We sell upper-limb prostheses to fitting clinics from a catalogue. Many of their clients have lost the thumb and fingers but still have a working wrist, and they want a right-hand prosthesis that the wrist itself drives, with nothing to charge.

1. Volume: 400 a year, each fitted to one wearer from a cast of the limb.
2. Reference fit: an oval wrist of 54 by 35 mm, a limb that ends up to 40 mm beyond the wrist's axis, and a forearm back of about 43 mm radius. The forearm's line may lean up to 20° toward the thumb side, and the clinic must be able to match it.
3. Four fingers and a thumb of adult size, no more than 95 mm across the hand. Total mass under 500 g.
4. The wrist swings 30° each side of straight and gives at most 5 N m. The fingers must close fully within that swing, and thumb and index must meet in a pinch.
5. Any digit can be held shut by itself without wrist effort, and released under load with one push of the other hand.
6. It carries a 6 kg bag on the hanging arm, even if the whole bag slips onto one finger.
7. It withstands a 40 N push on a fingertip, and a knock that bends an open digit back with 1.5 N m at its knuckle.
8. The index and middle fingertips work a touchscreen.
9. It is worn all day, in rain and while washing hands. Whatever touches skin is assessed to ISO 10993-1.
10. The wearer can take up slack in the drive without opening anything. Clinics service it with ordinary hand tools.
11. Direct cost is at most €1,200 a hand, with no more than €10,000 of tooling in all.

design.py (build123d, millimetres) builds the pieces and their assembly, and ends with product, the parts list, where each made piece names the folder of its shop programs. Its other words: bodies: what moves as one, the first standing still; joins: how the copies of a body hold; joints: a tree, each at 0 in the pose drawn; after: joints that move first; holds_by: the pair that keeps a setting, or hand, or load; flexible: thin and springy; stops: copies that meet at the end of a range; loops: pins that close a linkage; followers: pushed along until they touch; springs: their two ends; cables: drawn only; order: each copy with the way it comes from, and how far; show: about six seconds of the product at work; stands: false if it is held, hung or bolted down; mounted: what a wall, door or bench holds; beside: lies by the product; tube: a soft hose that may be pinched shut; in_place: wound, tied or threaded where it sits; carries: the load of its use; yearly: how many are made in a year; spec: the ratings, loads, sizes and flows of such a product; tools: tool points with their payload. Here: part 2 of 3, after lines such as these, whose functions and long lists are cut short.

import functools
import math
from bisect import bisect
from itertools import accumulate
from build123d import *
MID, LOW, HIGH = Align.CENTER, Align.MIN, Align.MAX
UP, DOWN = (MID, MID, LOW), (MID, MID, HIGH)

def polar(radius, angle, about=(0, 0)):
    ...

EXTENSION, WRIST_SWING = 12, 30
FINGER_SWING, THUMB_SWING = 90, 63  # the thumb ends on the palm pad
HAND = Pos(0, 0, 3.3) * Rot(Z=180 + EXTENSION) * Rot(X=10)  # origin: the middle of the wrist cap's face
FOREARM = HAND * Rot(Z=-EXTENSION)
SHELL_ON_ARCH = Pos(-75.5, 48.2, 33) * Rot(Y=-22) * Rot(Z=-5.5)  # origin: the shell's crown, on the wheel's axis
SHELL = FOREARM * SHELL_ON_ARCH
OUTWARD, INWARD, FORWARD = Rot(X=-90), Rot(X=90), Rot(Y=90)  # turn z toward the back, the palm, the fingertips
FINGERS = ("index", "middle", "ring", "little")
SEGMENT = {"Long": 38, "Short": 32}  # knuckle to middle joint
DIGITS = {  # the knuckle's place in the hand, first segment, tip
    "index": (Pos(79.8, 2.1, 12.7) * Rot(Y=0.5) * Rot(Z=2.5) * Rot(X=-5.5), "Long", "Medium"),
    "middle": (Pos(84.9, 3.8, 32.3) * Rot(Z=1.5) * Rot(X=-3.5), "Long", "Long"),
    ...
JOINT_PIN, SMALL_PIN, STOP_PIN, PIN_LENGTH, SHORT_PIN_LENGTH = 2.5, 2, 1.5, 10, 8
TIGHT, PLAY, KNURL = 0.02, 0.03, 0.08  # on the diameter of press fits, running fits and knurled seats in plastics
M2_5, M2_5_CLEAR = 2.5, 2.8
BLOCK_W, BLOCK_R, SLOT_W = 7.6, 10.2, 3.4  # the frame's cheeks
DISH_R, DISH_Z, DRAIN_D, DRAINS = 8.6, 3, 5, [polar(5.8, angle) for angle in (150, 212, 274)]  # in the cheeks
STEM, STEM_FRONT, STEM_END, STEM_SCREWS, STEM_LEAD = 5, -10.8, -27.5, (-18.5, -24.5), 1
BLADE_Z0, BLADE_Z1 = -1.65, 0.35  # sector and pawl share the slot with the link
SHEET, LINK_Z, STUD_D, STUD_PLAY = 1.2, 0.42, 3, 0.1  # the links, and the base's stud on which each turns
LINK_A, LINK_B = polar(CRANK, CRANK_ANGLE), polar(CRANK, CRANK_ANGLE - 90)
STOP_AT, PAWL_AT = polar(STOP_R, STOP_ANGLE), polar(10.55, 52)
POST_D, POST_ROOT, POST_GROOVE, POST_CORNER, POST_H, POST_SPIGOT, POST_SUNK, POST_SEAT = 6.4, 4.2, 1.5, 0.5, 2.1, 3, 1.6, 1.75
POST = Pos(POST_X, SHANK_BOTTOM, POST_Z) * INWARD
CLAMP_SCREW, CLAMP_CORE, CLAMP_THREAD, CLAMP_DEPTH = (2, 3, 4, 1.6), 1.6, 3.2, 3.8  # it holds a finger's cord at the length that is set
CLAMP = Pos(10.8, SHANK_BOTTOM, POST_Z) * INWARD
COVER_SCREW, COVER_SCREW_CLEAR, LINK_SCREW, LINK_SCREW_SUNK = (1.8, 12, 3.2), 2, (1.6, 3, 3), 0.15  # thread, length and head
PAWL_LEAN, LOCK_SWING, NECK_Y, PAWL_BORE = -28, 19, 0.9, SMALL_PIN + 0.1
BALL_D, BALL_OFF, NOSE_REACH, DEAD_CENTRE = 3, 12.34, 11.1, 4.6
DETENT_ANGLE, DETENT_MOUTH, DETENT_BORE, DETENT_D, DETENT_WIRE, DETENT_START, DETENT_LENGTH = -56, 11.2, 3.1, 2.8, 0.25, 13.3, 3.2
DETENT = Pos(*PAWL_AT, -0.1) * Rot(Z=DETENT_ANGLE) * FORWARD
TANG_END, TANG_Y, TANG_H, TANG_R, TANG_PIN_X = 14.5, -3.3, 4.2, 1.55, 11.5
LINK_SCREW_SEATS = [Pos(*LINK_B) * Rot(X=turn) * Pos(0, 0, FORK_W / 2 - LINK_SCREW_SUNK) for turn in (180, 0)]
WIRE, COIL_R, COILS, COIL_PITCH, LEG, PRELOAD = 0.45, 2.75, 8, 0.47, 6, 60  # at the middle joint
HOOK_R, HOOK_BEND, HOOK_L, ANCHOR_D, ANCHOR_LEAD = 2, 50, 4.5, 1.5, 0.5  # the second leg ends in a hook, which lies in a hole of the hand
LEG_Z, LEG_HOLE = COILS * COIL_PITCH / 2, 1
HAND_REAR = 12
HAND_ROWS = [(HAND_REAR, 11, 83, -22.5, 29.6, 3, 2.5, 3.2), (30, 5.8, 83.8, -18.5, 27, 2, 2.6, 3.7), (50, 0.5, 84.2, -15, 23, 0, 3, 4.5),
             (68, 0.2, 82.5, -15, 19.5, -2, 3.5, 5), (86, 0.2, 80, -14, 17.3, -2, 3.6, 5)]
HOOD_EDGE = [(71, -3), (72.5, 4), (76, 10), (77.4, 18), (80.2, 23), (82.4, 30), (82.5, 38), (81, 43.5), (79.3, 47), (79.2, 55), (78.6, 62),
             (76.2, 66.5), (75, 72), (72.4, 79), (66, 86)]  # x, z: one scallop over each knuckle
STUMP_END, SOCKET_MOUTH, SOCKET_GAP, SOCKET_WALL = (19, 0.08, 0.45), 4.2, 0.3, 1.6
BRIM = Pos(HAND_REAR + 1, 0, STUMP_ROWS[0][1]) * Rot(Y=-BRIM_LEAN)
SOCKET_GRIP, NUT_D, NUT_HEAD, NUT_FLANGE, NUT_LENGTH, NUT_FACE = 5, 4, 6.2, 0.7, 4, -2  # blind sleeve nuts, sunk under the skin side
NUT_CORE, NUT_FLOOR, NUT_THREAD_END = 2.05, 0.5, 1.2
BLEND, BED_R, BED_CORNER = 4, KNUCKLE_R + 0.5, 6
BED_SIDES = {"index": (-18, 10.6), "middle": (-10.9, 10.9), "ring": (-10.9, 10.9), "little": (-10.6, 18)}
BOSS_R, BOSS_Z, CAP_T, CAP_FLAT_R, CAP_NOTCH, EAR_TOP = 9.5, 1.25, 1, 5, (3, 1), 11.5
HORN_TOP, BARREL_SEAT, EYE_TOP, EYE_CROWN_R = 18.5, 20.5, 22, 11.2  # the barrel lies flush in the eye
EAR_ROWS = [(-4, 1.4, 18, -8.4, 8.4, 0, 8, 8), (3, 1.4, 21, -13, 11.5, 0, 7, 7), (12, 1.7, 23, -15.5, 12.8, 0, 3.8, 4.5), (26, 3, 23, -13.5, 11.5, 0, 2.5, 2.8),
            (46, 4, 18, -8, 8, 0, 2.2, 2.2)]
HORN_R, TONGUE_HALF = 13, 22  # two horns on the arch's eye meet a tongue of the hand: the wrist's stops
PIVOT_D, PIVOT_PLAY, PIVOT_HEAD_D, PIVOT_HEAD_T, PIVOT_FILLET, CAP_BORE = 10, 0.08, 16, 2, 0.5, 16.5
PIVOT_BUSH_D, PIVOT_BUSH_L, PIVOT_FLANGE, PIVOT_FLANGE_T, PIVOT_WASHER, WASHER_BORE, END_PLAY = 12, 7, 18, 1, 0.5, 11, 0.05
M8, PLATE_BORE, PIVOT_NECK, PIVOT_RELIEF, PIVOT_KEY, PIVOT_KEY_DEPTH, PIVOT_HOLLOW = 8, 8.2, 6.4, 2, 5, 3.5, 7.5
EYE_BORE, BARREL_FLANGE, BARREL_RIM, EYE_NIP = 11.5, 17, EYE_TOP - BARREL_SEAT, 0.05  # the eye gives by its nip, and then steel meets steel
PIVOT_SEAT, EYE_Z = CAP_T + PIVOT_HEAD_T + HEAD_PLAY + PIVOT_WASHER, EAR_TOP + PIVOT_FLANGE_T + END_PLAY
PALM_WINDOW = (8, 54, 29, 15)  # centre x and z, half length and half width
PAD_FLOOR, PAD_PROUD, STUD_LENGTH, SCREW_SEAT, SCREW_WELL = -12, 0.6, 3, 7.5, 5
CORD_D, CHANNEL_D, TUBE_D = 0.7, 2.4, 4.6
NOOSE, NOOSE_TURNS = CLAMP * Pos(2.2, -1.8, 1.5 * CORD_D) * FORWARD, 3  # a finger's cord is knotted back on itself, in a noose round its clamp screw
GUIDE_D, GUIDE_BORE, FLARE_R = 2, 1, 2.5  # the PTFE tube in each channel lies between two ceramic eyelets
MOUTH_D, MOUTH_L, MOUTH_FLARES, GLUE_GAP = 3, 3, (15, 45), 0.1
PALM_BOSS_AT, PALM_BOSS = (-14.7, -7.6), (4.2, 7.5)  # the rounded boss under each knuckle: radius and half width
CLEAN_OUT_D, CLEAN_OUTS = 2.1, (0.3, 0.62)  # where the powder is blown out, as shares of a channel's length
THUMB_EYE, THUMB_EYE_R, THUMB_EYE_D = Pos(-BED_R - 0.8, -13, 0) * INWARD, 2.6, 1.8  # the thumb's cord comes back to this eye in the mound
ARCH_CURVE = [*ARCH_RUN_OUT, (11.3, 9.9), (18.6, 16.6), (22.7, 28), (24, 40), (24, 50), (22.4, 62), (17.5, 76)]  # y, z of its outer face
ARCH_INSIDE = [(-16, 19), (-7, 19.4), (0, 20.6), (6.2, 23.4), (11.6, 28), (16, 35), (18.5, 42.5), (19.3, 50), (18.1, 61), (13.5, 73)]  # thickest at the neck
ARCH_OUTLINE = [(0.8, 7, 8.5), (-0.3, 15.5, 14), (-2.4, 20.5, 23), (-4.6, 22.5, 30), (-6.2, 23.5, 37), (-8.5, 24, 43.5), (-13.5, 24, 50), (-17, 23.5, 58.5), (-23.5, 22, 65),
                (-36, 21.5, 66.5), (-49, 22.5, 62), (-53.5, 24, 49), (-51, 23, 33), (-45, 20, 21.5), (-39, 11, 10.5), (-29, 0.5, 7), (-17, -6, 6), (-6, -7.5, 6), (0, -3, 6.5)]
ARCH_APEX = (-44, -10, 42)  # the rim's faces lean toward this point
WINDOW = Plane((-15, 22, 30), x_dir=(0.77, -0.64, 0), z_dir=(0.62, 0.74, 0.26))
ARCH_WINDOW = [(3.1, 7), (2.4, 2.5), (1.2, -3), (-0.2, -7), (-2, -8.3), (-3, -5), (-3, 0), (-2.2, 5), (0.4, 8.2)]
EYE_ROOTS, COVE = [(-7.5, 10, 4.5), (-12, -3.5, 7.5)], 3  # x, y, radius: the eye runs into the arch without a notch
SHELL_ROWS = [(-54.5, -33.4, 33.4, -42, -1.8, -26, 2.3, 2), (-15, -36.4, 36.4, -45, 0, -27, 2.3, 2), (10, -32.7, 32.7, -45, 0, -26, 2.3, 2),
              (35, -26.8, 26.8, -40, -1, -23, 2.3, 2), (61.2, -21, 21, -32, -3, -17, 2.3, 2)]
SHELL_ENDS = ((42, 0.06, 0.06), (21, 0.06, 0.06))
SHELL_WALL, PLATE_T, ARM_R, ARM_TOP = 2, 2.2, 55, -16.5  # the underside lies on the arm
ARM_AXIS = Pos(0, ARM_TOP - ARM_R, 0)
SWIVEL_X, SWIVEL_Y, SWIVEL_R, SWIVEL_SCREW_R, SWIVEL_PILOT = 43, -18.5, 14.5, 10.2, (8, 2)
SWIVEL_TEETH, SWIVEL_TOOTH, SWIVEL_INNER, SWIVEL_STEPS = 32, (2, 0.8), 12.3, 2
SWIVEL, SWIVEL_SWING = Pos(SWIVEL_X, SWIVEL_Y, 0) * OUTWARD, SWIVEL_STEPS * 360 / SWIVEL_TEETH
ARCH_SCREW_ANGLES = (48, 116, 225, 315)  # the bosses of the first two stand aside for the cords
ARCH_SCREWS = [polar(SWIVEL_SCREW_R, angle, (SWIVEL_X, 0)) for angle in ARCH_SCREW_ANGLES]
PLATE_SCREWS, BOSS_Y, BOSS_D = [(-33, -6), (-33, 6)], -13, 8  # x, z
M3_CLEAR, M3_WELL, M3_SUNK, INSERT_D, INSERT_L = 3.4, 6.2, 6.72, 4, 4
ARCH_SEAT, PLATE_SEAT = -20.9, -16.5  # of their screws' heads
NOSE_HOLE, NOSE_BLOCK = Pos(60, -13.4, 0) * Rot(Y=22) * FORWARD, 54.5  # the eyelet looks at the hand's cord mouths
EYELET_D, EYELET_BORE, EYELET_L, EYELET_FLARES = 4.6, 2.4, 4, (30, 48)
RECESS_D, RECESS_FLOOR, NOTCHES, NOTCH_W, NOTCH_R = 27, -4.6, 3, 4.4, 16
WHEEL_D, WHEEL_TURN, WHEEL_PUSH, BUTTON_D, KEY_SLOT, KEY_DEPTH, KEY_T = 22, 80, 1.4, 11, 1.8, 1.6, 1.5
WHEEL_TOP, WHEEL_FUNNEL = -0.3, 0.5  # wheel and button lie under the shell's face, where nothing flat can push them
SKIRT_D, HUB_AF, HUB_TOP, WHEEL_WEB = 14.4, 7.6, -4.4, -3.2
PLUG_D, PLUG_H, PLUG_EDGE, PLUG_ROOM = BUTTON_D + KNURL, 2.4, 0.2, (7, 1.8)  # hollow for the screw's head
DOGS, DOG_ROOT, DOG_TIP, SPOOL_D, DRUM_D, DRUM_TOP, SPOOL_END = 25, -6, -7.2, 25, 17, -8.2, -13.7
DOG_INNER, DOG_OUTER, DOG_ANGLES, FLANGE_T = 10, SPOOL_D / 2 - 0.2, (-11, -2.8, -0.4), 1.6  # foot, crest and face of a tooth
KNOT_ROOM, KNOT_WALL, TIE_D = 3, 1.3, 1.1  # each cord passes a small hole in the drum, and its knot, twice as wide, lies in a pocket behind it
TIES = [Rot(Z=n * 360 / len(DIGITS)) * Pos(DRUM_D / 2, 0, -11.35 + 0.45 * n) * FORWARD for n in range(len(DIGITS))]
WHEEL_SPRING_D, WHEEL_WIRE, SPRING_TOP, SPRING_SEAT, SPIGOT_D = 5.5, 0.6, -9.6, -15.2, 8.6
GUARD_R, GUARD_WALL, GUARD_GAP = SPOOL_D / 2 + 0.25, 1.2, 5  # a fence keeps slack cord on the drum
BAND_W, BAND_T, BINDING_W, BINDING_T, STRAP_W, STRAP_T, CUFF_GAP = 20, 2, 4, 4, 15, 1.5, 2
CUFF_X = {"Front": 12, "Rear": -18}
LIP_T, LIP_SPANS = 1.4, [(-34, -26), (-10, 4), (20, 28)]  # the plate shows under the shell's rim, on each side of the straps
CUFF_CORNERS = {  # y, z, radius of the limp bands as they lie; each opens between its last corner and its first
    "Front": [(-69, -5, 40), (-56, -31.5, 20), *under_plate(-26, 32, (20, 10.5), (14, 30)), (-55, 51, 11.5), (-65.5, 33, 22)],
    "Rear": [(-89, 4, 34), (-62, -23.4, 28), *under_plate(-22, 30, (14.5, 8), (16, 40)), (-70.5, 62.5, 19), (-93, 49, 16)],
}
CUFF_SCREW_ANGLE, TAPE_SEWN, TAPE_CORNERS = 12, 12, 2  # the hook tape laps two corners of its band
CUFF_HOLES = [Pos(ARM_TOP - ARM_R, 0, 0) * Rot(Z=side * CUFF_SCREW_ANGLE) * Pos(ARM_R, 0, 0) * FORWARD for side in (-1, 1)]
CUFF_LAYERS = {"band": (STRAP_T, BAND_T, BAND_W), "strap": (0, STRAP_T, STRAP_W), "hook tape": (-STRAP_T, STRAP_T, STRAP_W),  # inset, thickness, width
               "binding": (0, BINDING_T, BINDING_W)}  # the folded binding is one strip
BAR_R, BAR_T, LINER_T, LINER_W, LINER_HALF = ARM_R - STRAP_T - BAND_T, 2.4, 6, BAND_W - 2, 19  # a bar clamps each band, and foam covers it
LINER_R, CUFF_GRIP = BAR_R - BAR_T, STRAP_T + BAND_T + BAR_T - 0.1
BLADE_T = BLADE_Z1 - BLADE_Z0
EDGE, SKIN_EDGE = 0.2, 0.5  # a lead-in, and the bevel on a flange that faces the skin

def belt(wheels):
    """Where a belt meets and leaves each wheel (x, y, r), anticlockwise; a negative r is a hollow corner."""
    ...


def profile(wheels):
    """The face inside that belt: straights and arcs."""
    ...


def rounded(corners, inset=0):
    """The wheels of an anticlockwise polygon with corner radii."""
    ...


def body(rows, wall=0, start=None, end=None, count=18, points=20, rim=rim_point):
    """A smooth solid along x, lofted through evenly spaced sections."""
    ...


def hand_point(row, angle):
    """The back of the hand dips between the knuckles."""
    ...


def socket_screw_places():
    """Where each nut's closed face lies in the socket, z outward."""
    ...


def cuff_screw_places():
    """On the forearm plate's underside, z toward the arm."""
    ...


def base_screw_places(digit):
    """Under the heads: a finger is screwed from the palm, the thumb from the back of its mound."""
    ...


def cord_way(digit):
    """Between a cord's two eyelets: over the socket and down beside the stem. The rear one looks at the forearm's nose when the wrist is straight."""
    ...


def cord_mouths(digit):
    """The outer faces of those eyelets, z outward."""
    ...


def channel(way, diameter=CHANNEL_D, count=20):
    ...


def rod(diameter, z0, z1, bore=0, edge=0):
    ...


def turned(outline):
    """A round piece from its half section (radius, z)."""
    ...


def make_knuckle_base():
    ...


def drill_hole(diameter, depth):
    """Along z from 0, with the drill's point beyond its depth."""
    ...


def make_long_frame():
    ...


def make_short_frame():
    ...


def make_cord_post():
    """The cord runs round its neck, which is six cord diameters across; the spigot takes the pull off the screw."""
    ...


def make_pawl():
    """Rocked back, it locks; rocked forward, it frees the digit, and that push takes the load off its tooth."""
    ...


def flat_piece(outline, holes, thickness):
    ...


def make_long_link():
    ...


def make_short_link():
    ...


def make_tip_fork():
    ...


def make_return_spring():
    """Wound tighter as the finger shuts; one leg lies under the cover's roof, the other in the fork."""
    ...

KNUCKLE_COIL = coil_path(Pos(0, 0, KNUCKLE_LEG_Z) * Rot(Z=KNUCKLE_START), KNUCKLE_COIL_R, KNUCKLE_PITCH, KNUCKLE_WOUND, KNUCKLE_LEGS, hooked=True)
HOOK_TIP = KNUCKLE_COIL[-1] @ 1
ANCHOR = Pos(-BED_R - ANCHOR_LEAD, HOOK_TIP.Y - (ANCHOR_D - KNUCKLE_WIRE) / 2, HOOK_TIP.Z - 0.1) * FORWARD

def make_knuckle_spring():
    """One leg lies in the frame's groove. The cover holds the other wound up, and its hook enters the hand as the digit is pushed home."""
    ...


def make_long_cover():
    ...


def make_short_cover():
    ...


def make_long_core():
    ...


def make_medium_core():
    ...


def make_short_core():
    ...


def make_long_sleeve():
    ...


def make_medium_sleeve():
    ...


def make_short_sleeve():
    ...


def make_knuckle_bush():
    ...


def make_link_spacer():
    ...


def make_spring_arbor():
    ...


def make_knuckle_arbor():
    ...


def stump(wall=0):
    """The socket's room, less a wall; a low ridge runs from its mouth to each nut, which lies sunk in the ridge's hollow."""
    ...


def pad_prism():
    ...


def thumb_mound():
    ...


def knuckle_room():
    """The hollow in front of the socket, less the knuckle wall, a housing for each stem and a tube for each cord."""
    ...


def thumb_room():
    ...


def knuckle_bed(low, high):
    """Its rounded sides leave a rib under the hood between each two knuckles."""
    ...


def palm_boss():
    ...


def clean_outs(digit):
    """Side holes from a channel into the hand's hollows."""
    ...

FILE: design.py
def make_hand_body():
    """Made to measure for each wearer, and so sintered one by one."""
    with BuildPart() as hand:
        add(body(HAND_ROWS, count=9, points=64, rim=hand_point))
        with BuildSketch(Plane.XZ):  # the hood's scalloped edge
            with BuildLine():
                Spline(*HOOD_EDGE)
                Polyline(HOOD_EDGE[-1], (95, HOOD_EDGE[-1][1]), (95, HOOD_EDGE[0][1]), HOOD_EDGE[0])
            make_face()
        extrude(amount=40, both=True, mode=Mode.SUBTRACT)
        fillet(hand.faces().sort_by(Axis.X)[-1].edges(), 1)
        fillet(hand.faces().sort_by(Axis.X)[0].edges(), 1)
        for limb in (body(EAR_ROWS, count=8), thumb_mound()):
            add(limb)
            fillet([edge for edge in hand.edges(Select.NEW) if edge.bounding_box().max.X > HAND_REAR + 2], BLEND)
        with Locations((0, 0, BOSS_Z)):
            Cylinder(BOSS_R, EAR_TOP - BOSS_Z + 1, align=UP)
        with BuildSketch(Plane.XY.offset(EAR_TOP)):  # room for the arch's eye and its horns
            Circle(HORN_R + 0.5)
            Polygon((0, 0), polar(30, -TONGUE_HALF), polar(30, TONGUE_HALF), align=None, mode=Mode.SUBTRACT)
            Circle(BOSS_R + 0.5)
        extrude(amount=EYE_TOP - EAR_TOP, mode=Mode.SUBTRACT)
        with BuildSketch(Plane.XZ):  # the ear's flanks rise to the hand without a step
            Polygon((-BOSS_R, EAR_TOP), (0, EAR_TOP), (BOSS_R - 0.5, HORN_TOP), (HAND_REAR - 0.2, HORN_TOP), (HAND_REAR - 0.2, 28), (-BOSS_R, 28), align=None)
        extrude(amount=18, both=True, mode=Mode.SUBTRACT)
        with Locations(Pos(0, 0, BOSS_Z) * Rot(X=180)):
            CounterBoreHole((PIVOT_BUSH_D - KNURL) / 2, CAP_BORE / 2, PIVOT_SEAT - BOSS_Z, EAR_TOP)
        with Locations((-BOSS_R, 0, BOSS_Z)):  # where the cap is prised off
            Box(BOSS_R, *CAP_NOTCH, align=UP, mode=Mode.SUBTRACT)
        for hollow in (stump(), knuckle_room(), thumb_room()):
            add(hollow, mode=Mode.SUBTRACT)
        with BuildSketch(Plane.XZ):
            with Locations(PALM_WINDOW[:2]):
                Ellipse(*PALM_WINDOW[2:])
        extrude(amount=26, mode=Mode.SUBTRACT)
        for digit, (place, _, _) in DIGITS.items():
            if digit in FINGERS:
                add(place * knuckle_bed(*BED_SIDES[digit]), mode=Mode.SUBTRACT)
            add(place * Pos(*PALM_BOSS_AT) * palm_boss())
            with Locations(place * ANCHOR):  # the knuckle spring's hole and its lead-in
                Cylinder(ANCHOR_D / 2, HOOK_L + 0.5, align=DOWN, mode=Mode.SUBTRACT)
                Cone(ANCHOR_D / 2, ANCHOR_D / 2 + 1.6, 2, align=UP, mode=Mode.SUBTRACT)
            with Locations(place * Pos(STEM_END, 0, 0)):
                Box(-STEM_END, STEM + 0.2, STEM + 0.2, align=(LOW, MID, MID), mode=Mode.SUBTRACT)
            with BuildSketch(place * Pos(-BED_R - STEM_LEAD, 0, 0) * FORWARD):  # the pocket's lead-in
                Rectangle(STEM, STEM)
            extrude(amount=2 * STEM_LEAD, taper=-35, mode=Mode.SUBTRACT)
            with Locations(*base_screw_places(digit)):
                Cylinder(M2_5_CLEAR / 2, SCREW_SEAT + STEM / 2 + 0.8, align=DOWN, mode=Mode.SUBTRACT)
                Cylinder(SCREW_WELL / 2, 14, align=UP, mode=Mode.SUBTRACT)
            add(channel(cord_way(digit)), mode=Mode.SUBTRACT)
            with Locations(*(mouth * Pos(0, 0, -MOUTH_L - GLUE_GAP / 2) for mouth in cord_mouths(digit))):  # the eyelets' seats
                Cylinder((MOUTH_D + GLUE_GAP) / 2, 2 * MOUTH_L, align=UP, mode=Mode.SUBTRACT)
            with Locations(*clean_outs(digit)):
                Cylinder(CLEAN_OUT_D / 2, 7 if digit == "thumb" else 4, align=UP, mode=Mode.SUBTRACT)
        with Locations(DIGITS["thumb"][0] * THUMB_EYE):
            Torus(THUMB_EYE_R, THUMB_EYE_D / 2, mode=Mode.SUBTRACT)
        add(pad_prism(), mode=Mode.SUBTRACT)
        with Locations(*socket_screw_places()):
            Cylinder(NUT_D / 2, NUT_LENGTH, align=UP, mode=Mode.SUBTRACT)
            with Locations((0, 0, SOCKET_GRIP)):
                Cylinder(M2_5_CLEAR / 2, 4, align=DOWN, mode=Mode.SUBTRACT)
                Cylinder(SCREW_WELL / 2, 12, align=UP, mode=Mode.SUBTRACT)
    return hand.part


def cord_guide(digit):
    """A length of PTFE tube, shut in its channel by the two eyelets."""
    with BuildPart() as tube:
        add(channel(cord_way(digit), GUIDE_D))
        add(channel(cord_way(digit), GUIDE_BORE), mode=Mode.SUBTRACT)
    return tube.part


def make_socket():  # formed over the wearer's cast
    with BuildPart() as socket:
        add(stump(SOCKET_GAP))
        add(stump(SOCKET_GAP + SOCKET_WALL), mode=Mode.SUBTRACT)
        split(bisect_by=Plane(BRIM * FORWARD))  # the brim's edges are rounded by hand at the fitting
        with Locations(*socket_screw_places()):
            Hole(NUT_D / 2 + 0.05, 4)
    return socket.part


def pad_studs():
    """The pad's studs plug the wells of the finger screws."""
    wells = [Axis(place.position, place.z_axis.direction) for digit in FINGERS[:3] for place in base_screw_places(digit)]
    return [Pos(well.intersect(Plane.XZ.offset(-PAD_FLOOR))) * OUTWARD for well in wells]


def make_palm_pad():
    with BuildPart() as pad:
        add(pad_prism())
        add(body(HAND_ROWS, -PAD_PROUD, count=9), mode=Mode.INTERSECT)
        with Locations(*pad_studs()):
            Cone(SCREW_WELL / 2 + 0.3, SCREW_WELL / 2 + 0.2, STUD_LENGTH, align=UP)
    return pad.part


NUT_OUTLINE = [(0, 0), (NUT_HEAD / 2 - EDGE, 0), (NUT_HEAD / 2, EDGE), (NUT_HEAD / 2, NUT_FLANGE), ((NUT_D + KNURL) / 2, NUT_FLANGE), ((NUT_D + KNURL) / 2, NUT_LENGTH - EDGE),
               ((NUT_D + KNURL) / 2 - EDGE, NUT_LENGTH), (M2_5 / 2, NUT_LENGTH), (M2_5 / 2, NUT_THREAD_END), (NUT_CORE / 2, NUT_THREAD_END), (NUT_CORE / 2, NUT_FLOOR), (0, NUT_FLOOR)]


def make_socket_nut():
    """Pressed from the inside through the socket into the hand; the skin meets only its smooth, closed face."""
    return turned(NUT_OUTLINE)


def make_thrust_plate():
    """The bush's flange runs on its bright-rolled face."""
    return rod(PIVOT_FLANGE, 0, SHEET, PLATE_BORE)


BARREL_END = BARREL_SEAT - EYE_Z - SHEET - EYE_NIP
BARREL_OUTLINE = [(M8 / 2, -BARREL_RIM), (BARREL_FLANGE / 2 - SKIN_EDGE, -BARREL_RIM), (BARREL_FLANGE / 2, SKIN_EDGE - BARREL_RIM), (BARREL_FLANGE / 2, 0),
                  ((EYE_BORE + KNURL) / 2, 0), ((EYE_BORE + KNURL) / 2, BARREL_END - 0.3), (EYE_BORE / 2 - EDGE, BARREL_END), (M8 / 2, BARREL_END)]


def make_wrist_barrel():
    """A flanged nut, knurled into the arch from the skin side and tapped M8 right through."""
    return turned(BARREL_OUTLINE)


PIVOT_SHOULDER, PIVOT_END = (z - CAP_T - PIVOT_HEAD_T for z in (EYE_Z, EYE_TOP - 0.3))
PIVOT_OUTLINE = [(0, -PIVOT_HEAD_T), (PIVOT_HEAD_D / 2, -PIVOT_HEAD_T), (PIVOT_HEAD_D / 2, 0), ((PIVOT_D - PIVOT_PLAY) / 2, 0), ((PIVOT_D - PIVOT_PLAY) / 2, PIVOT_SHOULDER - 0.4),
                 (PIVOT_D / 2 - 0.15, PIVOT_SHOULDER), (M8 / 2, PIVOT_SHOULDER), (M8 / 2, PIVOT_END - 0.8), (PIVOT_NECK / 2, PIVOT_END), (0, PIVOT_END)]


def make_wrist_screw():
    """The wrist's axle: a shoulder screw, tightened on the thrust plate with 8 N m."""
    with BuildPart() as screw:
        add(turned(PIVOT_OUTLINE))
        fillet(screw.edges().filter_by(GeomType.CIRCLE).filter_by_position(Axis.Z, -0.1, 0.1).sort_by(SortBy.RADIUS)[0], PIVOT_FILLET)
        with BuildSketch(Plane.XZ):  # the thread's round relief
            with Locations((PIVOT_NECK / 2, PIVOT_SHOULDER)):
                SlotOverall(M8, PIVOT_RELIEF, align=(LOW, LOW))
        revolve(axis=Axis.Z, mode=Mode.SUBTRACT)
        add(Pos(0, 0, -PIVOT_HEAD_T) * drill_hole(PIVOT_KEY + 0.1, PIVOT_HOLLOW), mode=Mode.SUBTRACT)
        with BuildSketch(Plane.XY.offset(-PIVOT_HEAD_T)):
            RegularPolygon(PIVOT_KEY / 2, 6, major_radius=False)
        extrude(amount=PIVOT_KEY_DEPTH, mode=Mode.SUBTRACT)
    return screw.part


def make_wrist_cap():
    """Stuck on the wrist screw's head, and centred by a peg in its socket."""
    with BuildPart() as cap:
        with BuildSketch(Plane.XZ):
            with BuildLine():
                Polyline((BOSS_R, CAP_T), (0, CAP_T), (0, 0), (CAP_FLAT_R, 0))
                Spline((CAP_FLAT_R, 0), (BOSS_R, CAP_T), tangents=[(1, 0), (0.4, 1)])
            make_face()
        revolve(axis=Axis.Z)
        with Locations((0, 0, CAP_T)):
            Cylinder(PIVOT_KEY / 2 - 0.1, PIVOT_HEAD_T, align=UP)
    return cap.part


# ---------------------------------------------------------------- the forearm's pieces
def arm(radius=ARM_R):
    """The cylinder on which the forearm piece lies."""
    return ARM_AXIS * Pos(-90, 0, 0) * FORWARD * Solid.make_cylinder(radius, 180)


def on_shell(spots, y):
    """Places under the shell, z toward the arm."""
    return [Pos(x, y, z) * INWARD for x, z in spots]


def arch_eye():
    """The barrel's seat, with the two horns; above them it is cut back to clear the hand."""
    flank = WRIST_SWING + TONGUE_HALF
    with BuildPart() as eye:
        with BuildSketch(Plane.XY.offset(EYE_Z)):
            add(profile([*EYE_ROOTS, (0, 0, HORN_R)]))
        extrude(amount=EYE_TOP - EYE_Z)
        fillet(eye.faces().sort_by(Axis.Z)[-1].edges(), 2)
        with BuildSketch(Plane.XY.offset(EYE_Z)):
            Polygon((0, 0), polar(30, -flank), polar(30, flank), align=None)
            Circle(BOSS_R, mode=Mode.SUBTRACT)
        extrude(amount=EYE_TOP - EYE_Z, mode=Mode.SUBTRACT)
        with BuildSketch(Plane.XY.offset(HORN_TOP)):
            Rectangle(2 * HORN_R, 3 * HORN_R, align=(LOW, MID))
            add(profile([(*polar(30, -105), 0), (0, 0, EYE_CROWN_R), (*polar(30, 105), 0)]), mode=Mode.SUBTRACT)
        extrude(amount=EYE_TOP - HORN_TOP, mode=Mode.SUBTRACT)
    return eye.part


def arch_blank():
    with BuildPart() as blank:
        with BuildSketch(Plane.YZ.offset(15)):
            with BuildLine():
                Spline(*ARCH_CURVE)
                Spline(*ARCH_INSIDE)
                for end in (0, -1):
                    Line(ARCH_CURVE[end], ARCH_INSIDE[end])
            make_face()
        extrude(amount=-80)
    return blank.solid()


def swivel_teeth(longer=0):
    with BuildPart() as tooth:
        with BuildSketch(Plane.YZ.offset(SWIVEL_INNER - longer / 2)):
            Polygon((-SWIVEL_TOOTH[0] / 2, 0), (SWIVEL_TOOTH[0] / 2, 0), (0, SWIVEL_TOOTH[1]), align=None)
        extrude(amount=SWIVEL_R - SWIVEL_INNER - 0.1 + longer)
    with BuildPart() as ring:
        with PolarLocations(0, SWIVEL_TEETH):
            add(tooth.part)
    return ring.part


def make_arch():
    apex = Vector(ARCH_APEX)
    rim = Face.make_surface_from_curves(*(Edge.make_spline([apex + (Vector(p) - apex) * share for p in ARCH_OUTLINE], periodic=True) for share in (0.4, 1.15)))
    with BuildPart() as cove:  # the ear swings under the eye
        with BuildSketch(Plane.XY.offset(EYE_Z)):
            add(profile([(0, 0, BOSS_R + COVE), (16, -24, 4), (16, 26, 4)]))
        extrude(amount=-EYE_Z)
        fillet(cove.faces().sort_by(Axis.Z)[-1].edges(), COVE)
    with BuildPart() as arch:
        add(min(arch_blank().split(rim, Keep.ALL), key=lambda solid: solid.volume))
        fillet([edge for edge in arch.edges() if edge.length > 30], 1.2)
        with BuildSketch(WINDOW):
            with BuildLine():
                Spline(*ARCH_WINDOW, periodic=True)
            make_face()
        extrude(amount=45, both=True, mode=Mode.SUBTRACT)
        fillet(arch.edges(Select.NEW), 0.8)
        add(cove.part, mode=Mode.SUBTRACT)
        add(arch_eye())
        with Locations((0, 0, EYE_TOP + 8)):
            CounterBoreHole(EYE_BORE / 2, BARREL_FLANGE / 2 + 0.1, BARREL_RIM + 8, EYE_TOP)
        with Locations((0, 0, EYE_Z + SHEET)):  # the thrust plate's seat, open between the horns
            Cylinder(PIVOT_FLANGE / 2 + 0.1, 2 * SHEET, align=DOWN, mode=Mode.SUBTRACT)
            Box(BOSS_R + 1, 2 * polar(BOSS_R, WRIST_SWING + TONGUE_HALF)[1] - EDGE, 2 * SHEET, align=(LOW, MID, HIGH), mode=Mode.SUBTRACT)
        seat = Plane(SHELL_ON_ARCH * SWIVEL)
        with Locations(seat):  # under the forearm plate
            Cylinder(SWIVEL_R + 0.3, 5, align=UP, mode=Mode.SUBTRACT)
            Cone(SWIVEL_R - 1.4, SWIVEL_R, 4, align=DOWN)
            add(rod(SWIVEL_PILOT[0], -1, SWIVEL_PILOT[1], edge=SKIN_EDGE))
            add(swivel_teeth())
        for width, reach in ((M3_CLEAR - 0.2, 8), (M3_WELL, -14)):
            with BuildSketch(seat.offset(ARCH_SEAT - SWIVEL_Y)):
                with Locations(*(Rot(Z=-angle) for angle in ARCH_SCREW_ANGLES)):
                    SlotArc(Edge.make_three_point_arc(*(polar(SWIVEL_SCREW_R, SWIVEL_SWING * share) for share in (0, 0.5, 1))), width)
            extrude(amount=reach, mode=Mode.SUBTRACT)
    return arch.part


@functools.cache
def shell_body(wall=0):
    return body(SHELL_ROWS, wall, *SHELL_ENDS, count=26)


def dog_ring():
    """Ratchet teeth on a face: they click over as the cords are wound in, and let go only when the key pushes the wheel in."""
    foot, crest, face = DOG_ANGLES
    with BuildPart() as tooth:
        for r in (DOG_INNER, DOG_OUTER):
            with BuildSketch(Plane.YZ.offset(r)):
                Polygon(*((r * math.tan(math.radians(angle - foot / 2)), z) for angle, z in ((foot, DOG_TIP), (face, DOG_TIP), (face, DOG_ROOT), (crest, DOG_ROOT))), align=None)
        loft(ruled=True)
    with BuildPart() as ring:
        with PolarLocations(0, DOGS, foot / 2):
            add(tooth.part)
    return ring.part


def plate_lips(gap=0):
    with BuildPart() as lips:
        for start, end in LIP_SPANS:
            with Locations((start - gap, 0, 0)):
                Box(end - start + 2 * gap, 90, 90, align=(LOW, MID, MID))
        add(arm(ARM_R + LIP_T + gap), mode=Mode.INTERSECT)
    return lips.part

def make_forearm_shell():
    with BuildPart() as room:
        add(shell_body(SHELL_WALL))
        with Locations((NOSE_BLOCK, 0, 0)):
            Box(20, 90, 90, align=(LOW, MID, MID), mode=Mode.SUBTRACT)
        with Locations(OUTWARD * Pos(0, 0, DOG_ROOT)):
            Cylinder(NOTCH_R + 1.8, 10, align=UP, mode=Mode.SUBTRACT)
        with Locations(*on_shell(ARCH_SCREWS + PLATE_SCREWS, BOSS_Y)):
            Cylinder(BOSS_D / 2, 14, align=DOWN, mode=Mode.SUBTRACT)
    with BuildPart() as shell:
        add(shell_body())
        add(arm(), mode=Mode.SUBTRACT)
        add(plate_lips(0.3), mode=Mode.SUBTRACT)
        fillet(shell.faces().filter_by(GeomType.CYLINDER).edges().filter_by(GeomType.BSPLINE), 0.6)
        with Locations(OUTWARD * Pos(0, 0, RECESS_FLOOR)):
            Cone(RECESS_D / 2 - 1.2, RECESS_D / 2 + 1.2, 8, align=UP, mode=Mode.SUBTRACT)
        fillet([e for e in shell.edges(Select.LAST) if e.geom_type == GeomType.BSPLINE and e.bounding_box().min.Y > RECESS_FLOOR], 0.8)
        with BuildSketch(Plane(OUTWARD).offset(RECESS_FLOOR + 0.6)):
            with PolarLocations(NOTCH_R - 3, NOTCHES):
                RectangleRounded(6, NOTCH_W, 0.8)
        extrude(amount=8, mode=Mode.SUBTRACT)
        add(room.part, mode=Mode.SUBTRACT)
        for turn in (0, SWIVEL_SWING):  # the rim clears the arch at each setting
            add(SWIVEL * Rot(Z=-turn) * (SHELL_ON_ARCH * SWIVEL).inverse() * Pos(0, 0.4, 0) * arch_blank(), mode=Mode.SUBTRACT)
        add(OUTWARD * Rot(Z=WHEEL_TURN) * Pos(0, 0, DOG_ROOT + DOG_TIP) * Rot(X=180) * dog_ring())
        with Locations(OUTWARD):
            Hole(SKIRT_D / 2 + 0.15, 10)
        with Locations(*on_shell(ARCH_SCREWS + PLATE_SCREWS, BOSS_Y)):
            Hole(INSERT_D / 2, INSERT_L + 1.2)
        with Locations(NOSE_HOLE):
            CounterBoreHole(EYELET_D / 2 - 0.4, EYELET_D / 2 + 0.05, EYELET_L, 9)
    return shell.part


def make_forearm_plate():
    with BuildPart() as plate:
        add(shell_body(SHELL_WALL + 0.3))
        add(arm(ARM_R + PLATE_T), mode=Mode.INTERSECT)
        with Locations((NOSE_BLOCK - 0.3, 0, 0)):
            Box(20, 90, 90, align=(LOW, MID, MID), mode=Mode.SUBTRACT)
        add(plate_lips() & shell_body())
        with Locations(*on_shell(ARCH_SCREWS + PLATE_SCREWS, BOSS_Y)):
            Cylinder(BOSS_D / 2, 6, align=UP)
        with Locations(*(place * Pos(0, 0, 1) for place in cuff_screw_places())):
            Cylinder(BOSS_D / 2, 5.5, align=DOWN)
        with Locations(OUTWARD * Pos(0, 0, DOG_TIP)):  # the fence, with a gap for the cords
            Cylinder(GUARD_R + GUARD_WALL, 10, align=DOWN)
            with Locations((0, -DRUM_D / 2)):
                Box(SPOOL_D, GUARD_GAP, DOG_TIP - SPOOL_END, align=(LOW, MID, HIGH), mode=Mode.SUBTRACT)
        with Locations(OUTWARD * Pos(0, 0, SPRING_SEAT)):  # the spool turns on this spigot, and stops on it when pushed
            Cylinder(GUARD_R, 10, align=UP, mode=Mode.SUBTRACT)
            Cylinder(SPIGOT_D / 2, SPRING_TOP - WHEEL_PUSH - SPRING_SEAT, align=UP)
            Cylinder(WHEEL_SPRING_D / 2 + 0.25, 7, align=UP, mode=Mode.SUBTRACT)
        add(arm(), mode=Mode.SUBTRACT)
        add(SWIVEL * rod(2 * SWIVEL_R, 0, 4) & arm())
        with Locations(SWIVEL):
            Hole(SWIVEL_PILOT[0] / 2 + 0.15, SWIVEL_PILOT[1] + 0.3)
            add(swivel_teeth(0.4), mode=Mode.SUBTRACT)
        with Locations(*on_shell(ARCH_SCREWS, BOSS_Y)):
            Hole(M3_CLEAR / 2, 8)
        with Locations(*on_shell(PLATE_SCREWS, PLATE_SEAT)):
            CounterSinkHole(M3_CLEAR / 2, M3_SUNK / 2, 8, 90)
        with Locations(*cuff_screw_places()):
            Hole(INSERT_D / 2, INSERT_L + 2)
    return plate.part


def make_wheel(seat=BUTTON_D):
    with BuildPart() as wheel:
        with BuildSketch(Plane.XZ):
            with BuildLine():
                crown, rim = (BUTTON_D / 2 + WHEEL_FUNNEL, WHEEL_TOP), (WHEEL_D / 2, RECESS_FLOOR + WHEEL_PUSH + 0.2)
                Polyline(crown, (seat / 2, WHEEL_TOP + seat / 2 - crown[0]), (seat / 2, WHEEL_WEB), (M3_CLEAR / 2, WHEEL_WEB), (M3_CLEAR / 2, DOG_TIP + 0.1),
                         (SKIRT_D / 2, DOG_TIP + 0.1), (SKIRT_D / 2, rim[1]), rim)
                Spline(rim, (WHEEL_D / 2 - 1.5, WHEEL_TOP - 0.7), crown, tangents=[(0, 1), (-1, 0.03)])
            make_face()
        revolve(axis=Axis.Z)
        with BuildSketch(Plane.XY.offset(HUB_TOP)):
            RegularPolygon(HUB_AF / 2 + 0.1, 6, major_radius=False)
        extrude(amount=-6, mode=Mode.SUBTRACT)
        with Locations((0, 0, WHEEL_TOP - KEY_DEPTH)):
            Box(WHEEL_D + 2, KEY_SLOT, 4, align=UP, mode=Mode.SUBTRACT)
    return wheel.part


def make_wheel_button():
    """A knurled plug over the wheel's screw."""
    with BuildPart() as button:
        Cylinder(PLUG_D / 2, PLUG_H, align=DOWN)
        chamfer(button.edges().filter_by(GeomType.CIRCLE), PLUG_EDGE)
        Hole(PLUG_ROOM[0] / 2, PLUG_ROOM[1])
    return button.part


def make_spool():
    """Its drum takes the five cords side by side."""
    flange, drum, seat = SPOOL_D / 2, DRUM_D / 2, SPIGOT_D / 2 + 0.2
    with BuildPart() as spool:
        add(turned([(0, SPRING_TOP), (seat, SPRING_TOP), (seat, SPOOL_END), (flange, SPOOL_END), (flange, SPOOL_END + FLANGE_T), (drum, SPOOL_END + FLANGE_T),
                    (drum, DRUM_TOP), (flange, DRUM_TOP), (flange, DOG_TIP), (0, DOG_TIP)]))
        add(dog_ring())
        with BuildSketch(Plane.XY.offset(DOG_TIP)):
            RegularPolygon(HUB_AF / 2, 6, major_radius=False)
        extrude(amount=HUB_TOP - DOG_TIP)
        with BuildSketch(Plane.XY.offset(SPOOL_END)):  # the knots' pockets, open from below; the plate's spigot and floor shut them
            with PolarLocations(drum - KNOT_WALL - KNOT_ROOM, len(TIES)):
                SlotOverall(2 * KNOT_ROOM, KNOT_ROOM)
        extrude(amount=DRUM_TOP - SPOOL_END, mode=Mode.SUBTRACT)
        with Locations((0, 0, SPRING_TOP)):
            Cylinder(SPIGOT_D / 2, DOG_TIP - SPRING_TOP, align=UP)
        with Locations((0, 0, HUB_TOP)):
            Hole(INSERT_D / 2, INSERT_L + 0.4)
        with Locations(*TIES):
            Hole(TIE_D / 2, KNOT_ROOM)
    return spool.part


KEY_OUTLINE = rounded([(-10, 0, 0.5), (-6, 0, 0.5), (-6, 3, 0.8), (6, 3, 0.8), (6, 0, 0.5), (10, 0, 0.5), (10, 8, 3), (14, 14, 4), (14, 24, 6),
                       (-14, 24, 6), (-14, 14, 4), (-10, 8, 3)])
KEY_HOLES = [((0, 14.5), 12)]


def make_key():
    return flat_piece(KEY_OUTLINE, KEY_HOLES, KEY_T)


def cuff_straight(band, corner=0):
    """The middle of the straight before a corner: x along the cloth, y toward the arm. The band opens at the first."""
    turns = belt(rounded(CUFF_CORNERS[band]))
    return Pos((Vector(turns[corner - 1][2]) + Vector(turns[corner][1])) / 2) * Rot(Z=turns[corner][3] + 90)


def cuff_strip(band, inset, thickness, width):
    with BuildPart() as strip:
        with BuildSketch():
            add(profile(rounded(CUFF_CORNERS[band], inset)))
            add(profile(rounded(CUFF_CORNERS[band], inset + thickness)), mode=Mode.SUBTRACT)
            with Locations(cuff_straight(band)):
                Rectangle(CUFF_GAP, 4 * BINDING_T, mode=Mode.SUBTRACT)
        extrude(amount=width / 2, both=True)
        if width > BINDING_W:
            with Locations(*CUFF_HOLES):
                Hole(M3_CLEAR / 2, 8)
    return strip.part


def make_front_band():
    return cuff_strip("Front", *CUFF_LAYERS["band"])


def make_rear_band():
    return cuff_strip("Rear", *CUFF_LAYERS["band"])


def make_front_strap():
    return cuff_strip("Front", *CUFF_LAYERS["strap"])


def make_rear_strap():
    return cuff_strip("Rear", *CUFF_LAYERS["strap"])


def make_front_binding():
    return cuff_strip("Front", *CUFF_LAYERS["binding"])


def make_rear_binding():
    return cuff_strip("Rear", *CUFF_LAYERS["binding"])


def hook_tape(band):
    """Sewn on one end of the strap, it grips the loops of the other."""
    wheels = rounded(CUFF_CORNERS[band])[:TAPE_CORNERS]
    root, tip = ([(*tuple((end * Pos(0, y)).position)[:2], 0) for y in (0, -STRAP_T)] for end in (cuff_straight(band) * Pos(-TAPE_SEWN, 0), cuff_straight(band, TAPE_CORNERS)))
    with BuildPart() as tape:
        extrude(profile([*root, *((x, y, r + STRAP_T) for x, y, r in wheels), *tip[::-1], *((x, y, -r) for x, y, r in wheels[::-1])]), STRAP_W / 2, both=True)
    return tape.part


def make_front_hook_tape():
    return hook_tape("Front")


def make_rear_hook_tape():
    return hook_tape("Rear")


def cuff_pad(radius, thickness):
    with BuildPart() as pad:
        with BuildSketch():
            with Locations((ARM_TOP - ARM_R, 0)):
                Circle(radius)
                Circle(radius - thickness, mode=Mode.SUBTRACT)
                Polygon((0, 0), polar(70, -LINER_HALF), polar(70, LINER_HALF), align=None, mode=Mode.INTERSECT)
        extrude(amount=LINER_W / 2, both=True)
    return pad.part


def make_cuff_bar():
    with BuildPart() as bar:
        add(cuff_pad(BAR_R, BAR_T))
        with Locations(*(hole * Rot(X=180) * Pos(0, 0, CUFF_GRIP) for hole in CUFF_HOLES)):
            CounterSinkHole(M3_CLEAR / 2, M3_SUNK / 2, 8, 90)
    return bar.part


def make_liner():
    return cuff_pad(LINER_R, LINER_T)


# ---------------------------------------------------------------- standard parts
def socket_screw(d, length, head, height, key, countersunk=False):
    shank = [(0, -length), (d * 0.38, -length), (d / 2, d * 0.12 - length)]
    top = 0 if countersunk else height
    with BuildPart() as screw:
        add(turned(shank + ([(d / 2, -height), (head / 2, 0), (0, 0)] if countersunk else
                            [(d / 2, 0), (head / 2, 0), (head / 2, height * 0.15), (head * 0.45, height * 0.42), (head * 0.34, height * 0.78), (head * 0.22, height), (0, height)])))
        with BuildSketch(Plane.XY.offset(top)):
            RegularPolygon(key / 2, 6, major_radius=False)
        extrude(amount=-height * 0.6, mode=Mode.SUBTRACT)
    return screw.part


def flanged_bush():
    """Its flange lies on z = 0."""
    end = PIVOT_FLANGE_T - PIVOT_BUSH_L
    return turned([(PIVOT_D / 2, end), (PIVOT_BUSH_D / 2 - EDGE, end), (PIVOT_BUSH_D / 2, end + 0.6), (PIVOT_BUSH_D / 2, 0), (PIVOT_FLANGE / 2, 0),
                   (PIVOT_FLANGE / 2, PIVOT_FLANGE_T), (PIVOT_D / 2, PIVOT_FLANGE_T)])


def thread_eyelet(diameter, bore, length, flares):
    """Its polished bore opens like a trumpet at both ends."""
    with BuildPart() as eyelet:
        with BuildSketch(Plane.XZ):
            inner, outer = (polar(FLARE_R, angle)[1] for angle in flares)
            add(profile([(bore / 2 + FLARE_R, z, FLARE_R) for z in (inner - length, -outer)]))
            Rectangle(diameter / 2, length, align=(LOW, HIGH), mode=Mode.INTERSECT)
        revolve(axis=Axis.Z)
    return eyelet.part


def pan_screw(d, length, head, height):
    with BuildPart() as screw:
        add(turned([(0, -length), (d * 0.38, -length), (d / 2, d * 0.12 - length), (d / 2, 0), (head / 2, 0), (head / 2, height), (0, height)]))
        fillet(screw.edges().sort_by(Axis.Z)[-1], height / 2)
        with Locations((0, 0, height)):
            for turn in (0, 90):
                Box(head * 0.55, 0.5, height, rotation=(0, 0, turn), mode=Mode.SUBTRACT)
    return screw.part


def cross_screw(d, length, head):
    with BuildPart() as screw:
        add(turned([(0, -length), (d * 0.38, -length), (d / 2, d * 0.12 - length), (d / 2, (d - head) / 2), (head / 2, 0), (0, 0)]))
        for turn in (0, 90):
            Box(head * 0.55, 0.4, 1, rotation=(0, 0, turn), mode=Mode.SUBTRACT)
    return screw.part


# ---------------------------------------------------------------- places
KNUCKLE = {digit: HAND * place for digit, (place, _, _) in DIGITS.items()}
TIP = {digit: KNUCKLE[digit] * Pos(SEGMENT[size], 0, 0) for digit, (_, size, _) in DIGITS.items()}
AXLE = SHELL * OUTWARD * Rot(Z=WHEEL_TURN)
CUFF = {band: SHELL * Plane.YZ.offset(x).location for band, x in CUFF_X.items()}
BINDING_SIDES = (-(BAND_W + BINDING_W) / 2, (BAND_W + BINDING_W) / 2)
PAWL_FREED = Pos(*PAWL_AT) * Rot(Z=-LOCK_SWING) * Pos(*PAWL_AT).inverse()
KEY_LIES = Pos(150, 48, 0) * Rot(Z=-30)  # behind the cuff


def sized(column, size):
    """The digits whose first segment (1) or tip (2) has that size."""
    return [digit for digit, row in DIGITS.items() if row[column] == size]


if __name__ == "__main__":
    base, pawl, fork, spring, knuckle_spring = make_knuckle_base(), make_pawl(), make_tip_fork(), make_return_spring(), make_knuckle_spring()
    bush, spacer, arbor, nut = make_knuckle_bush(), make_link_spacer(), make_spring_arbor(), make_socket_nut()
    long_frame, short_frame, long_link, short_link = make_long_frame(), make_short_frame(), make_long_link(), make_short_link()
    medium_core, medium_sleeve, knuckle_arbor, post = make_medium_core(), make_medium_sleeve(), make_knuckle_arbor(), make_cord_post()
    front_binding, rear_binding, liner, cuff_bar = make_front_binding(), make_rear_binding(), make_liner(), make_cuff_bar()
    joint_pin, cross_pin = (rod(d, 0, PIN_LENGTH, edge=d / 10) for d in (JOINT_PIN, SMALL_PIN))
    pawl_pin, stop_pin = (rod(d, 0, length, edge=d / 10) for d, length in ((SMALL_PIN, SHORT_PIN_LENGTH), (STOP_PIN, 2 * DISH_Z)))
    ball, detent_spring, insert = Sphere(BALL_D / 2), rod(DETENT_D, 0, DETENT_LENGTH, DETENT_D - 2 * DETENT_WIRE), rod(INSERT_D, -INSERT_L, 0, 3)
    link_screw, cover_screw, cord_screw = cross_screw(*LINK_SCREW), cross_screw(*COVER_SCREW), pan_screw(*CLAMP_SCREW)
    cord_eyelet = thread_eyelet(MOUTH_D, GUIDE_BORE, MOUTH_L, MOUTH_FLARES)
    base_screw, stump_screw = socket_screw(2.5, 10, 4.7, 1.4, 1.5), socket_screw(2.5, 3, 4.7, 1.4, 1.5)
    arch_screw = socket_screw(3, 12, 5.7, 1.65, 2)
    plate_screw, cuff_screw = (socket_screw(3, length, M3_SUNK, 1.86, 2, True) for length in (8, 10))
    knuckles, tips = KNUCKLE.values(), TIP.values()
    assembly = Compound(children=[
        SHELL * make_forearm_shell(),  # Forearm shell-1
        SHELL * make_forearm_plate(),  # Forearm plate-1
        SHELL * NOSE_HOLE * thread_eyelet(EYELET_D, EYELET_BORE, EYELET_L, EYELET_FLARES),  # Nose eyelet-1
        FOREARM * make_arch(),  # Arch-1
        *[SHELL * place * insert for place in on_shell(ARCH_SCREWS + PLATE_SCREWS, BOSS_Y)],  # Insert
        *[SHELL * place * Pos(0, 0, -0.1) * insert for place in cuff_screw_places()],  # Insert
        AXLE * Pos(0, 0, HUB_TOP) * insert,  # Insert
        *[SHELL * place * arch_screw for place in on_shell(ARCH_SCREWS, ARCH_SEAT)],  # Arch screw
        *[SHELL * place * plate_screw for place in on_shell(PLATE_SCREWS, PLATE_SEAT)],  # Plate screw
        AXLE * make_wheel(),  # Wheel-1
        AXLE * make_spool(),  # Spool-1
        AXLE * Pos(0, 0, WHEEL_WEB) * socket_screw(3, 5, 5.7, 1.65, 2),  # Wheel screw-1
        AXLE * Pos(0, 0, WHEEL_WEB) * Rot(X=180) * make_wheel_button(),  # Wheel button-1
        AXLE * Pos(0, 0, SPRING_SEAT) * rod(WHEEL_SPRING_D, 0, SPRING_TOP - SPRING_SEAT, WHEEL_SPRING_D - 2 * WHEEL_WIRE),  # Wheel spring-1
        CUFF["Front"] * make_front_band(),  # Front band-1
        CUFF["Rear"] * make_rear_band(),  # Rear band-1
        CUFF["Front"] * make_front_strap(),  # Front strap-1
        CUFF["Rear"] * make_rear_strap(),  # Rear strap-1
        *[CUFF["Front"] * Pos(0, 0, z) * front_binding for z in BINDING_SIDES],  # Front binding
        *[CUFF["Rear"] * Pos(0, 0, z) * rear_binding for z in BINDING_SIDES],  # Rear binding
        CUFF["Front"] * make_front_hook_tape(),  # Front hook tape-1
        CUFF["Rear"] * make_rear_hook_tape(),  # Rear hook tape-1
        *[place * liner for place in CUFF.values()],  # Liner
        *[place * cuff_bar for place in CUFF.values()],  # Cuff bar
        *[SHELL * place * Pos(0, 0, CUFF_GRIP) * cuff_screw for place in cuff_screw_places()],  # Cuff screw
        FOREARM * Pos(0, 0, BARREL_SEAT) * Rot(X=180) * make_wrist_barrel(),  # Wrist barrel-1
        FOREARM * Pos(0, 0, EYE_Z) * make_thrust_plate(),  # Thrust plate-1
        FOREARM * Pos(0, 0, CAP_T + PIVOT_HEAD_T) * make_wrist_screw(),  # Wrist screw-1
        HAND * Pos(0, 0, PIVOT_SEAT) * rod(PIVOT_HEAD_D, -PIVOT_WASHER, 0, WASHER_BORE),  # Wrist washer-1
        HAND * Pos(0, 0, EAR_TOP) * flanged_bush(),  # Wrist bush-1
        FOREARM * make_wrist_cap(),  # Wrist cap-1
        HAND * make_hand_body(),  # Hand body-1
        HAND * cord_guide("index"),  # Index guide-1
        HAND * cord_guide("middle"),  # Middle guide-1
        HAND * cord_guide("ring"),  # Ring guide-1
        HAND * cord_guide("little"),  # Little guide-1
        HAND * cord_guide("thumb"),  # Thumb guide-1
        *[HAND * mouth * cord_eyelet for digit in DIGITS for mouth in cord_mouths(digit)],  # Cord eyelet
        HAND * make_palm_pad(),  # Palm pad-1
        HAND * make_socket(),  # Socket-1
        *[HAND * place * Pos(0, 0, SOCKET_GRIP) * stump_screw for place in socket_screw_places()],  # Socket screw
        *[HAND * place * nut for place in socket_screw_places()],  # Socket nut
        *[HAND * place * base_screw for digit in DIGITS for place in base_screw_places(digit)],  # Base screw
        *[k * base for k in knuckles],  # Knuckle base
        *[k * Pos(0, 0, BLADE_Z1) * Rot(X=180) * bush for k in knuckles],  # Knuckle bush
        *[KNUCKLE[d] * long_frame for d in sized(1, "Long")],  # Long frame
        *[KNUCKLE[d] * short_frame for d in sized(1, "Short")],  # Short frame
        *[k * POST * post for k in knuckles],  # Cord post
        *[KNUCKLE[d] * CLAMP * Pos(0, 0, CORD_D) * cord_screw for d in FINGERS],  # Cord screw
        *[k * Pos(0, 0, -BLOCK_W / 2) * joint_pin for k in knuckles],  # Joint pin
        *[t * Pos(0, 0, -PIN_LENGTH / 2) * joint_pin for t in tips],  # Joint pin
        *[t * Pos(TANG_PIN_X, TANG_Y, -PIN_LENGTH / 2) * cross_pin for t in tips],  # Cross pin
        *[k * Pos(*PAWL_AT, -SHORT_PIN_LENGTH / 2) * pawl_pin for k in knuckles],  # Pawl pin
        *[k * Pos(*STOP_AT, -DISH_Z) * stop_pin for k in knuckles],  # Stop pin
        *[k * Pos(*PAWL_AT) * Rot(Z=PAWL_LEAN) * pawl for k in knuckles],  # Pawl
        *[k * DETENT * Pos(0, 0, BALL_OFF) * ball for k in knuckles],  # Detent ball
        *[k * DETENT * Pos(0, 0, DETENT_START) * detent_spring for k in knuckles],  # Detent spring
        *[k * knuckle_spring for k in knuckles],  # Knuckle spring
        *[k * knuckle_arbor for k in knuckles],  # Knuckle arbor
        *[KNUCKLE[d] * Pos(0, 0, LINK_Z) * long_link for d in sized(1, "Long")],  # Long link
        *[KNUCKLE[d] * Pos(0, 0, LINK_Z) * short_link for d in sized(1, "Short")],  # Short link
        *[KNUCKLE[d] * make_long_cover() for d in sized(1, "Long")],  # Long cover
        *[KNUCKLE[d] * make_short_cover() for d in sized(1, "Short")],  # Short cover
        *[k * POST * Pos(0, 0, POST_H) * cover_screw for k in knuckles],  # Cover screw
        *[t * fork for t in tips],  # Tip fork
        *[t * spring for t in tips],  # Return spring
        *[t * arbor for t in tips],  # Spring arbor
        *[t * Pos(*LINK_B, BLADE_Z1) * spacer for t in tips],  # Link spacer
        *[t * seat * link_screw for t in tips for seat in LINK_SCREW_SEATS],  # Link screw
        TIP["middle"] * make_long_core(),  # Long core-1
        *[TIP[d] * medium_core for d in sized(2, "Medium")],  # Medium core
        TIP["little"] * make_short_core(),  # Short core-1
        TIP["index"] * medium_sleeve,  # Touch sleeve-1
        TIP["middle"] * make_long_sleeve(),  # Long sleeve-1
        *[TIP[d] * medium_sleeve for d in ("ring", "thumb")],  # Medium sleeve
        TIP["little"] * make_short_sleeve(),  # Short sleeve-1
        KEY_LIES * make_key(),  # Key-1
    ])


# ---------------------------------------------------------------- the product
def at(frame, *point):
    return [round(v, 4) for v in (frame * Pos(*point)).position]


def way(frame, *direction):
    return [round(v, 6) for v in ((frame * Pos(*direction)).position - frame.position).normalized()]


def copies(name, *numbers):
    return [f"{name}-{n}" for n in numbers]


def put(names, frame=None, direction=None, travel=20):
    step = {"put": [names] if isinstance(names, str) else names}
    return step | {"from": way(frame, *direction), "travel": travel} if direction else step


def digit_entries(n, digit, sleeve_copy):
    """Bodies, joins, joints and order of assembly of the n-th digit."""
    _, size, tip_size = DIGITS[digit]
    k, t, m = KNUCKLE[digit], TIP[digit], sized(1, size).index(digit) + 1
    base, bush, pawl_pin, stop_pin, pawl, ball, detent, cover_screw, fork, spring, arbor, spacer, post, coil, drum, core_pin = (f"{name}-{n}" for name in (
        "Knuckle base", "Knuckle bush", "Pawl pin", "Stop pin", "Pawl", "Detent ball", "Detent spring", "Cover screw",
        "Tip fork", "Return spring", "Spring arbor", "Link spacer", "Cord post", "Knuckle spring", "Knuckle arbor", "Cross pin"))
    link_screws, eyelets = (copies(name, 2 * n - 1, 2 * n) for name in ("Link screw", "Cord eyelet"))
    clamp = copies("Cord screw", n) if digit in FINGERS else []
    knuckle_pin, middle_pin = copies("Joint pin", n, n + len(DIGITS))
    frame, link, shell = (f"{size} {name}-{m}" for name in ("frame", "link", "cover"))
    core = f"{tip_size} core-{sized(2, tip_size).index(digit) + 1}"
    tip, rod_, rocker, plunger = (f"{digit} {name}" for name in ("tip", "link", "pawl", "ball"))
    shut, swing, over, under = way(k, 0, 0, -1), THUMB_SWING if digit == "thumb" else FINGER_SWING, (0, 0, 1), (0, 0, -1)
    cord, tied, wound, lane = cord_way(digit), (n - 1) * 360 // len(DIGITS), (DRUM_D + CORD_D) / 2, SPOOL_END + FLANGE_T + (n - 0.4) * (CORD_D + 0.05)
    span = way(Pos(), (HAND * Pos(cord @ 0)).position - (SHELL * NOSE_HOLE).position)
    strand, loop = polar(CORD_D, 360 * n / len(DIGITS)), (POST_ROOT + CORD_D) / 2
    turns = range(90, -451 if clamp else -91, -45)
    round_post = [[digit, at(k * POST, *polar(loop, angle), POST_GROOVE - 0.42 + CORD_D * (angle - 90) / 540), way(k * POST, *polar(1, angle - 90))] for angle in turns]
    eye = [["hand", at(k * THUMB_EYE, *polar(THUMB_EYE_R, angle)), way(k * THUMB_EYE, *polar(1, angle - 90))] for angle in range(-90, -271, -90)]
    tail = [[digit, at(k * CLAMP, *polar((CLAMP_SCREW[0] + CORD_D) / 2, angle), CORD_D / 2), way(k * CLAMP, *polar(1, angle - 90))] for angle in range(-100, -341, -60)]
    knot = [[digit, at(k * NOOSE, *polar(CORD_D, -angle), CORD_D * angle / 360), way(k * NOOSE, *polar(1, -angle - 90))] for angle in range(0, 360 * NOOSE_TURNS, 90)]
    noose = [[digit, at(k * NOOSE, 0, 0, CORD_D), way(k * NOOSE, *under)], *tail, *knot]
    rear, front = (["hand", at(HAND * mouth, 0, 0, -1), way(HAND * mouth, 0, 0, side)] for mouth, side in zip(cord_mouths(digit), (-1, 1)))
    return {
        "in hand": [base, bush, f"{digit.title()} guide-1", *eyelets, *copies("Base screw", 2 * n - 1, 2 * n)],
        "bodies": [(digit, [frame, post, *clamp, knuckle_pin, middle_pin, pawl_pin, stop_pin, shell, cover_screw, detent, spring, arbor, coil, drum]),
                   (tip, [fork, spacer, *link_screws, core, core_pin, sleeve_copy]), (rod_, [link]), (rocker, [pawl]), (plunger, [ball])],
        "joins": [[bush, base, "press"], *([eyelet, "Hand body-1", "glue"] for eyelet in eyelets), *([pin, frame, "press"] for pin in (knuckle_pin, pawl_pin, stop_pin)),
                  [core_pin, fork, "press"], [sleeve_copy, core, "press"]],  # the sleeve is stretched over the core's bend and bulb
        "joints": [
            {"name": f"{digit} knuckle", "type": "hinge", "on": "hand", "moves": digit, "at": at(k, 0, 0, 0), "axis": shut, "range": [0, swing]},
            {"name": f"{digit} middle joint", "type": "hinge", "on": digit, "moves": tip, "at": at(t, 0, 0, 0), "axis": shut, "range": [0, FINGER_SWING]},
            {"name": f"{digit} link pivot", "type": "hinge", "on": "hand", "moves": rod_, "at": at(k, *LINK_A, BLADE_Z1 - BLADE_T / 2), "axis": shut},
            # The pawl goes right home only over a gap between teeth, every 15 degrees of the knuckle
            {"name": f"{digit} lock", "type": "hinge", "on": digit, "moves": rocker, "at": at(k, *PAWL_AT, 0), "axis": way(k, *over), "range": [0, LOCK_SWING], "holds_by": [ball, pawl]},
            {"name": f"{digit} detent", "type": "slide", "on": digit, "moves": plunger, "at": at(k * DETENT, 0, 0, BALL_OFF), "axis": way(k * DETENT, 0, 0, 1), "range": [-1.2, 0.5]}],
        "stops": [{"joint": f"{digit} knuckle", "at": 0, "between": [stop_pin, base]},
                  {"joint": f"{digit} knuckle", "at": swing, "between": [sleeve_copy, "Palm pad-1"] if digit == "thumb" else [stop_pin, base]},
                  {"joint": f"{digit} lock", "at": 0, "between": [pawl, frame]}, {"joint": f"{digit} lock", "at": LOCK_SWING, "between": [pawl, base]}],
        "loops": [{"between": [rod_, tip], "at": at(t, *LINK_B, LINK_Z + SHEET / 2), "axis": shut}],
        "followers": [{"joint": f"{digit} detent", "between": [ball, pawl], "toward": -1}],
        "springs": [{"copy": spring, "from": [digit, at(t, -LEG, COIL_R, LEG_Z)], "to": [tip, at(t, LEG, COIL_R, -LEG_Z)]},
                    {"copy": coil, "from": [digit, at(k, KNUCKLE_COIL[0] @ 0)], "to": ["hand", at(k, HOOK_TIP)]},
                    {"copy": detent, "from": [plunger, at(k * DETENT, 0, 0, DETENT_START)], "to": [digit, at(k * DETENT, 0, 0, DETENT_START + DETENT_LENGTH)]}],
        "cables": [{"d": CORD_D, "finish": "black plastic", "through": [
            *(["wheel", at(AXLE * TIES[n - 1], 0, 0, z), way(AXLE * TIES[n - 1], 0, 0, 1)] for z in (-KNOT_WALL - KNOT_ROOM / 2, 0)),
            *(["wheel", at(AXLE, *polar(wound, angle), lane), way(AXLE, *polar(1, angle + 90))] for angle in range(tied + 45, 600 - WHEEL_TURN, 60)),
            ["forearm", at(SHELL, 0, lane, wound), way(SHELL, 1, 0, -0.1)],
            ["forearm", at(SHELL * NOSE_HOLE, *strand, -EYELET_L), way(SHELL, 1, 0, -0.1)], ["forearm", at(SHELL * NOSE_HOLE, *strand, 0), span],
            rear, *(["hand", at(HAND, cord @ (j / 16)), way(HAND, cord % (j / 16))] for j in range(17)), front,
            *round_post, *(noose if clamp else eye)]}],
        "order": [
            {"group": f"{digit} base", "steps": [put(base), put(bush, k, over), put(link, k, over)]},
            {"group": f"{digit} spring", "steps": [put(spring), put(arbor, t, over)]},
            {"group": f"{digit} fork", "steps": [put(fork), put(f"@{digit} spring", t, (-1, 0, 0.04))]},
            {"group": digit, "steps": [
                put(frame), put(detent, k * DETENT, under, 25), put(ball, k * DETENT, under, 25), put(f"@{digit} base", k * DETENT, under, 30),
                put([knuckle_pin, stop_pin], k, over), put(pawl, k, (0.4, 0.9, 0)), put(pawl_pin, k, over), put(spacer, k, under),
                put(f"@{digit} fork", k, (1, 0.2, 0)), put(link_screws[0], k, under), put(link_screws[1], k, over), put(middle_pin, k, over),
                put(drum, k, over), put(coil, k, over), put(shell, k, (0.5, 1, 0), 35), put(post, k, (0, -1, 0)), put([cover_screw, *clamp], k, (0, -1, 0)),
                put(core, t, (1, 0, 0)), put(core_pin, t, over), put(sleeve_copy, t, (1, -0.2, 0), 35)]}],
    }


DIGIT_ENTRIES = [digit_entries(n, digit, name) for n, (digit, name) in
                 enumerate(zip(DIGITS, ("Touch sleeve-1", "Long sleeve-1", "Medium sleeve-1", "Short sleeve-1", "Medium sleeve-2")), 1)]


def of_digits(key):
    return [entry for digit in DIGIT_ENTRIES for entry in digit[key]]
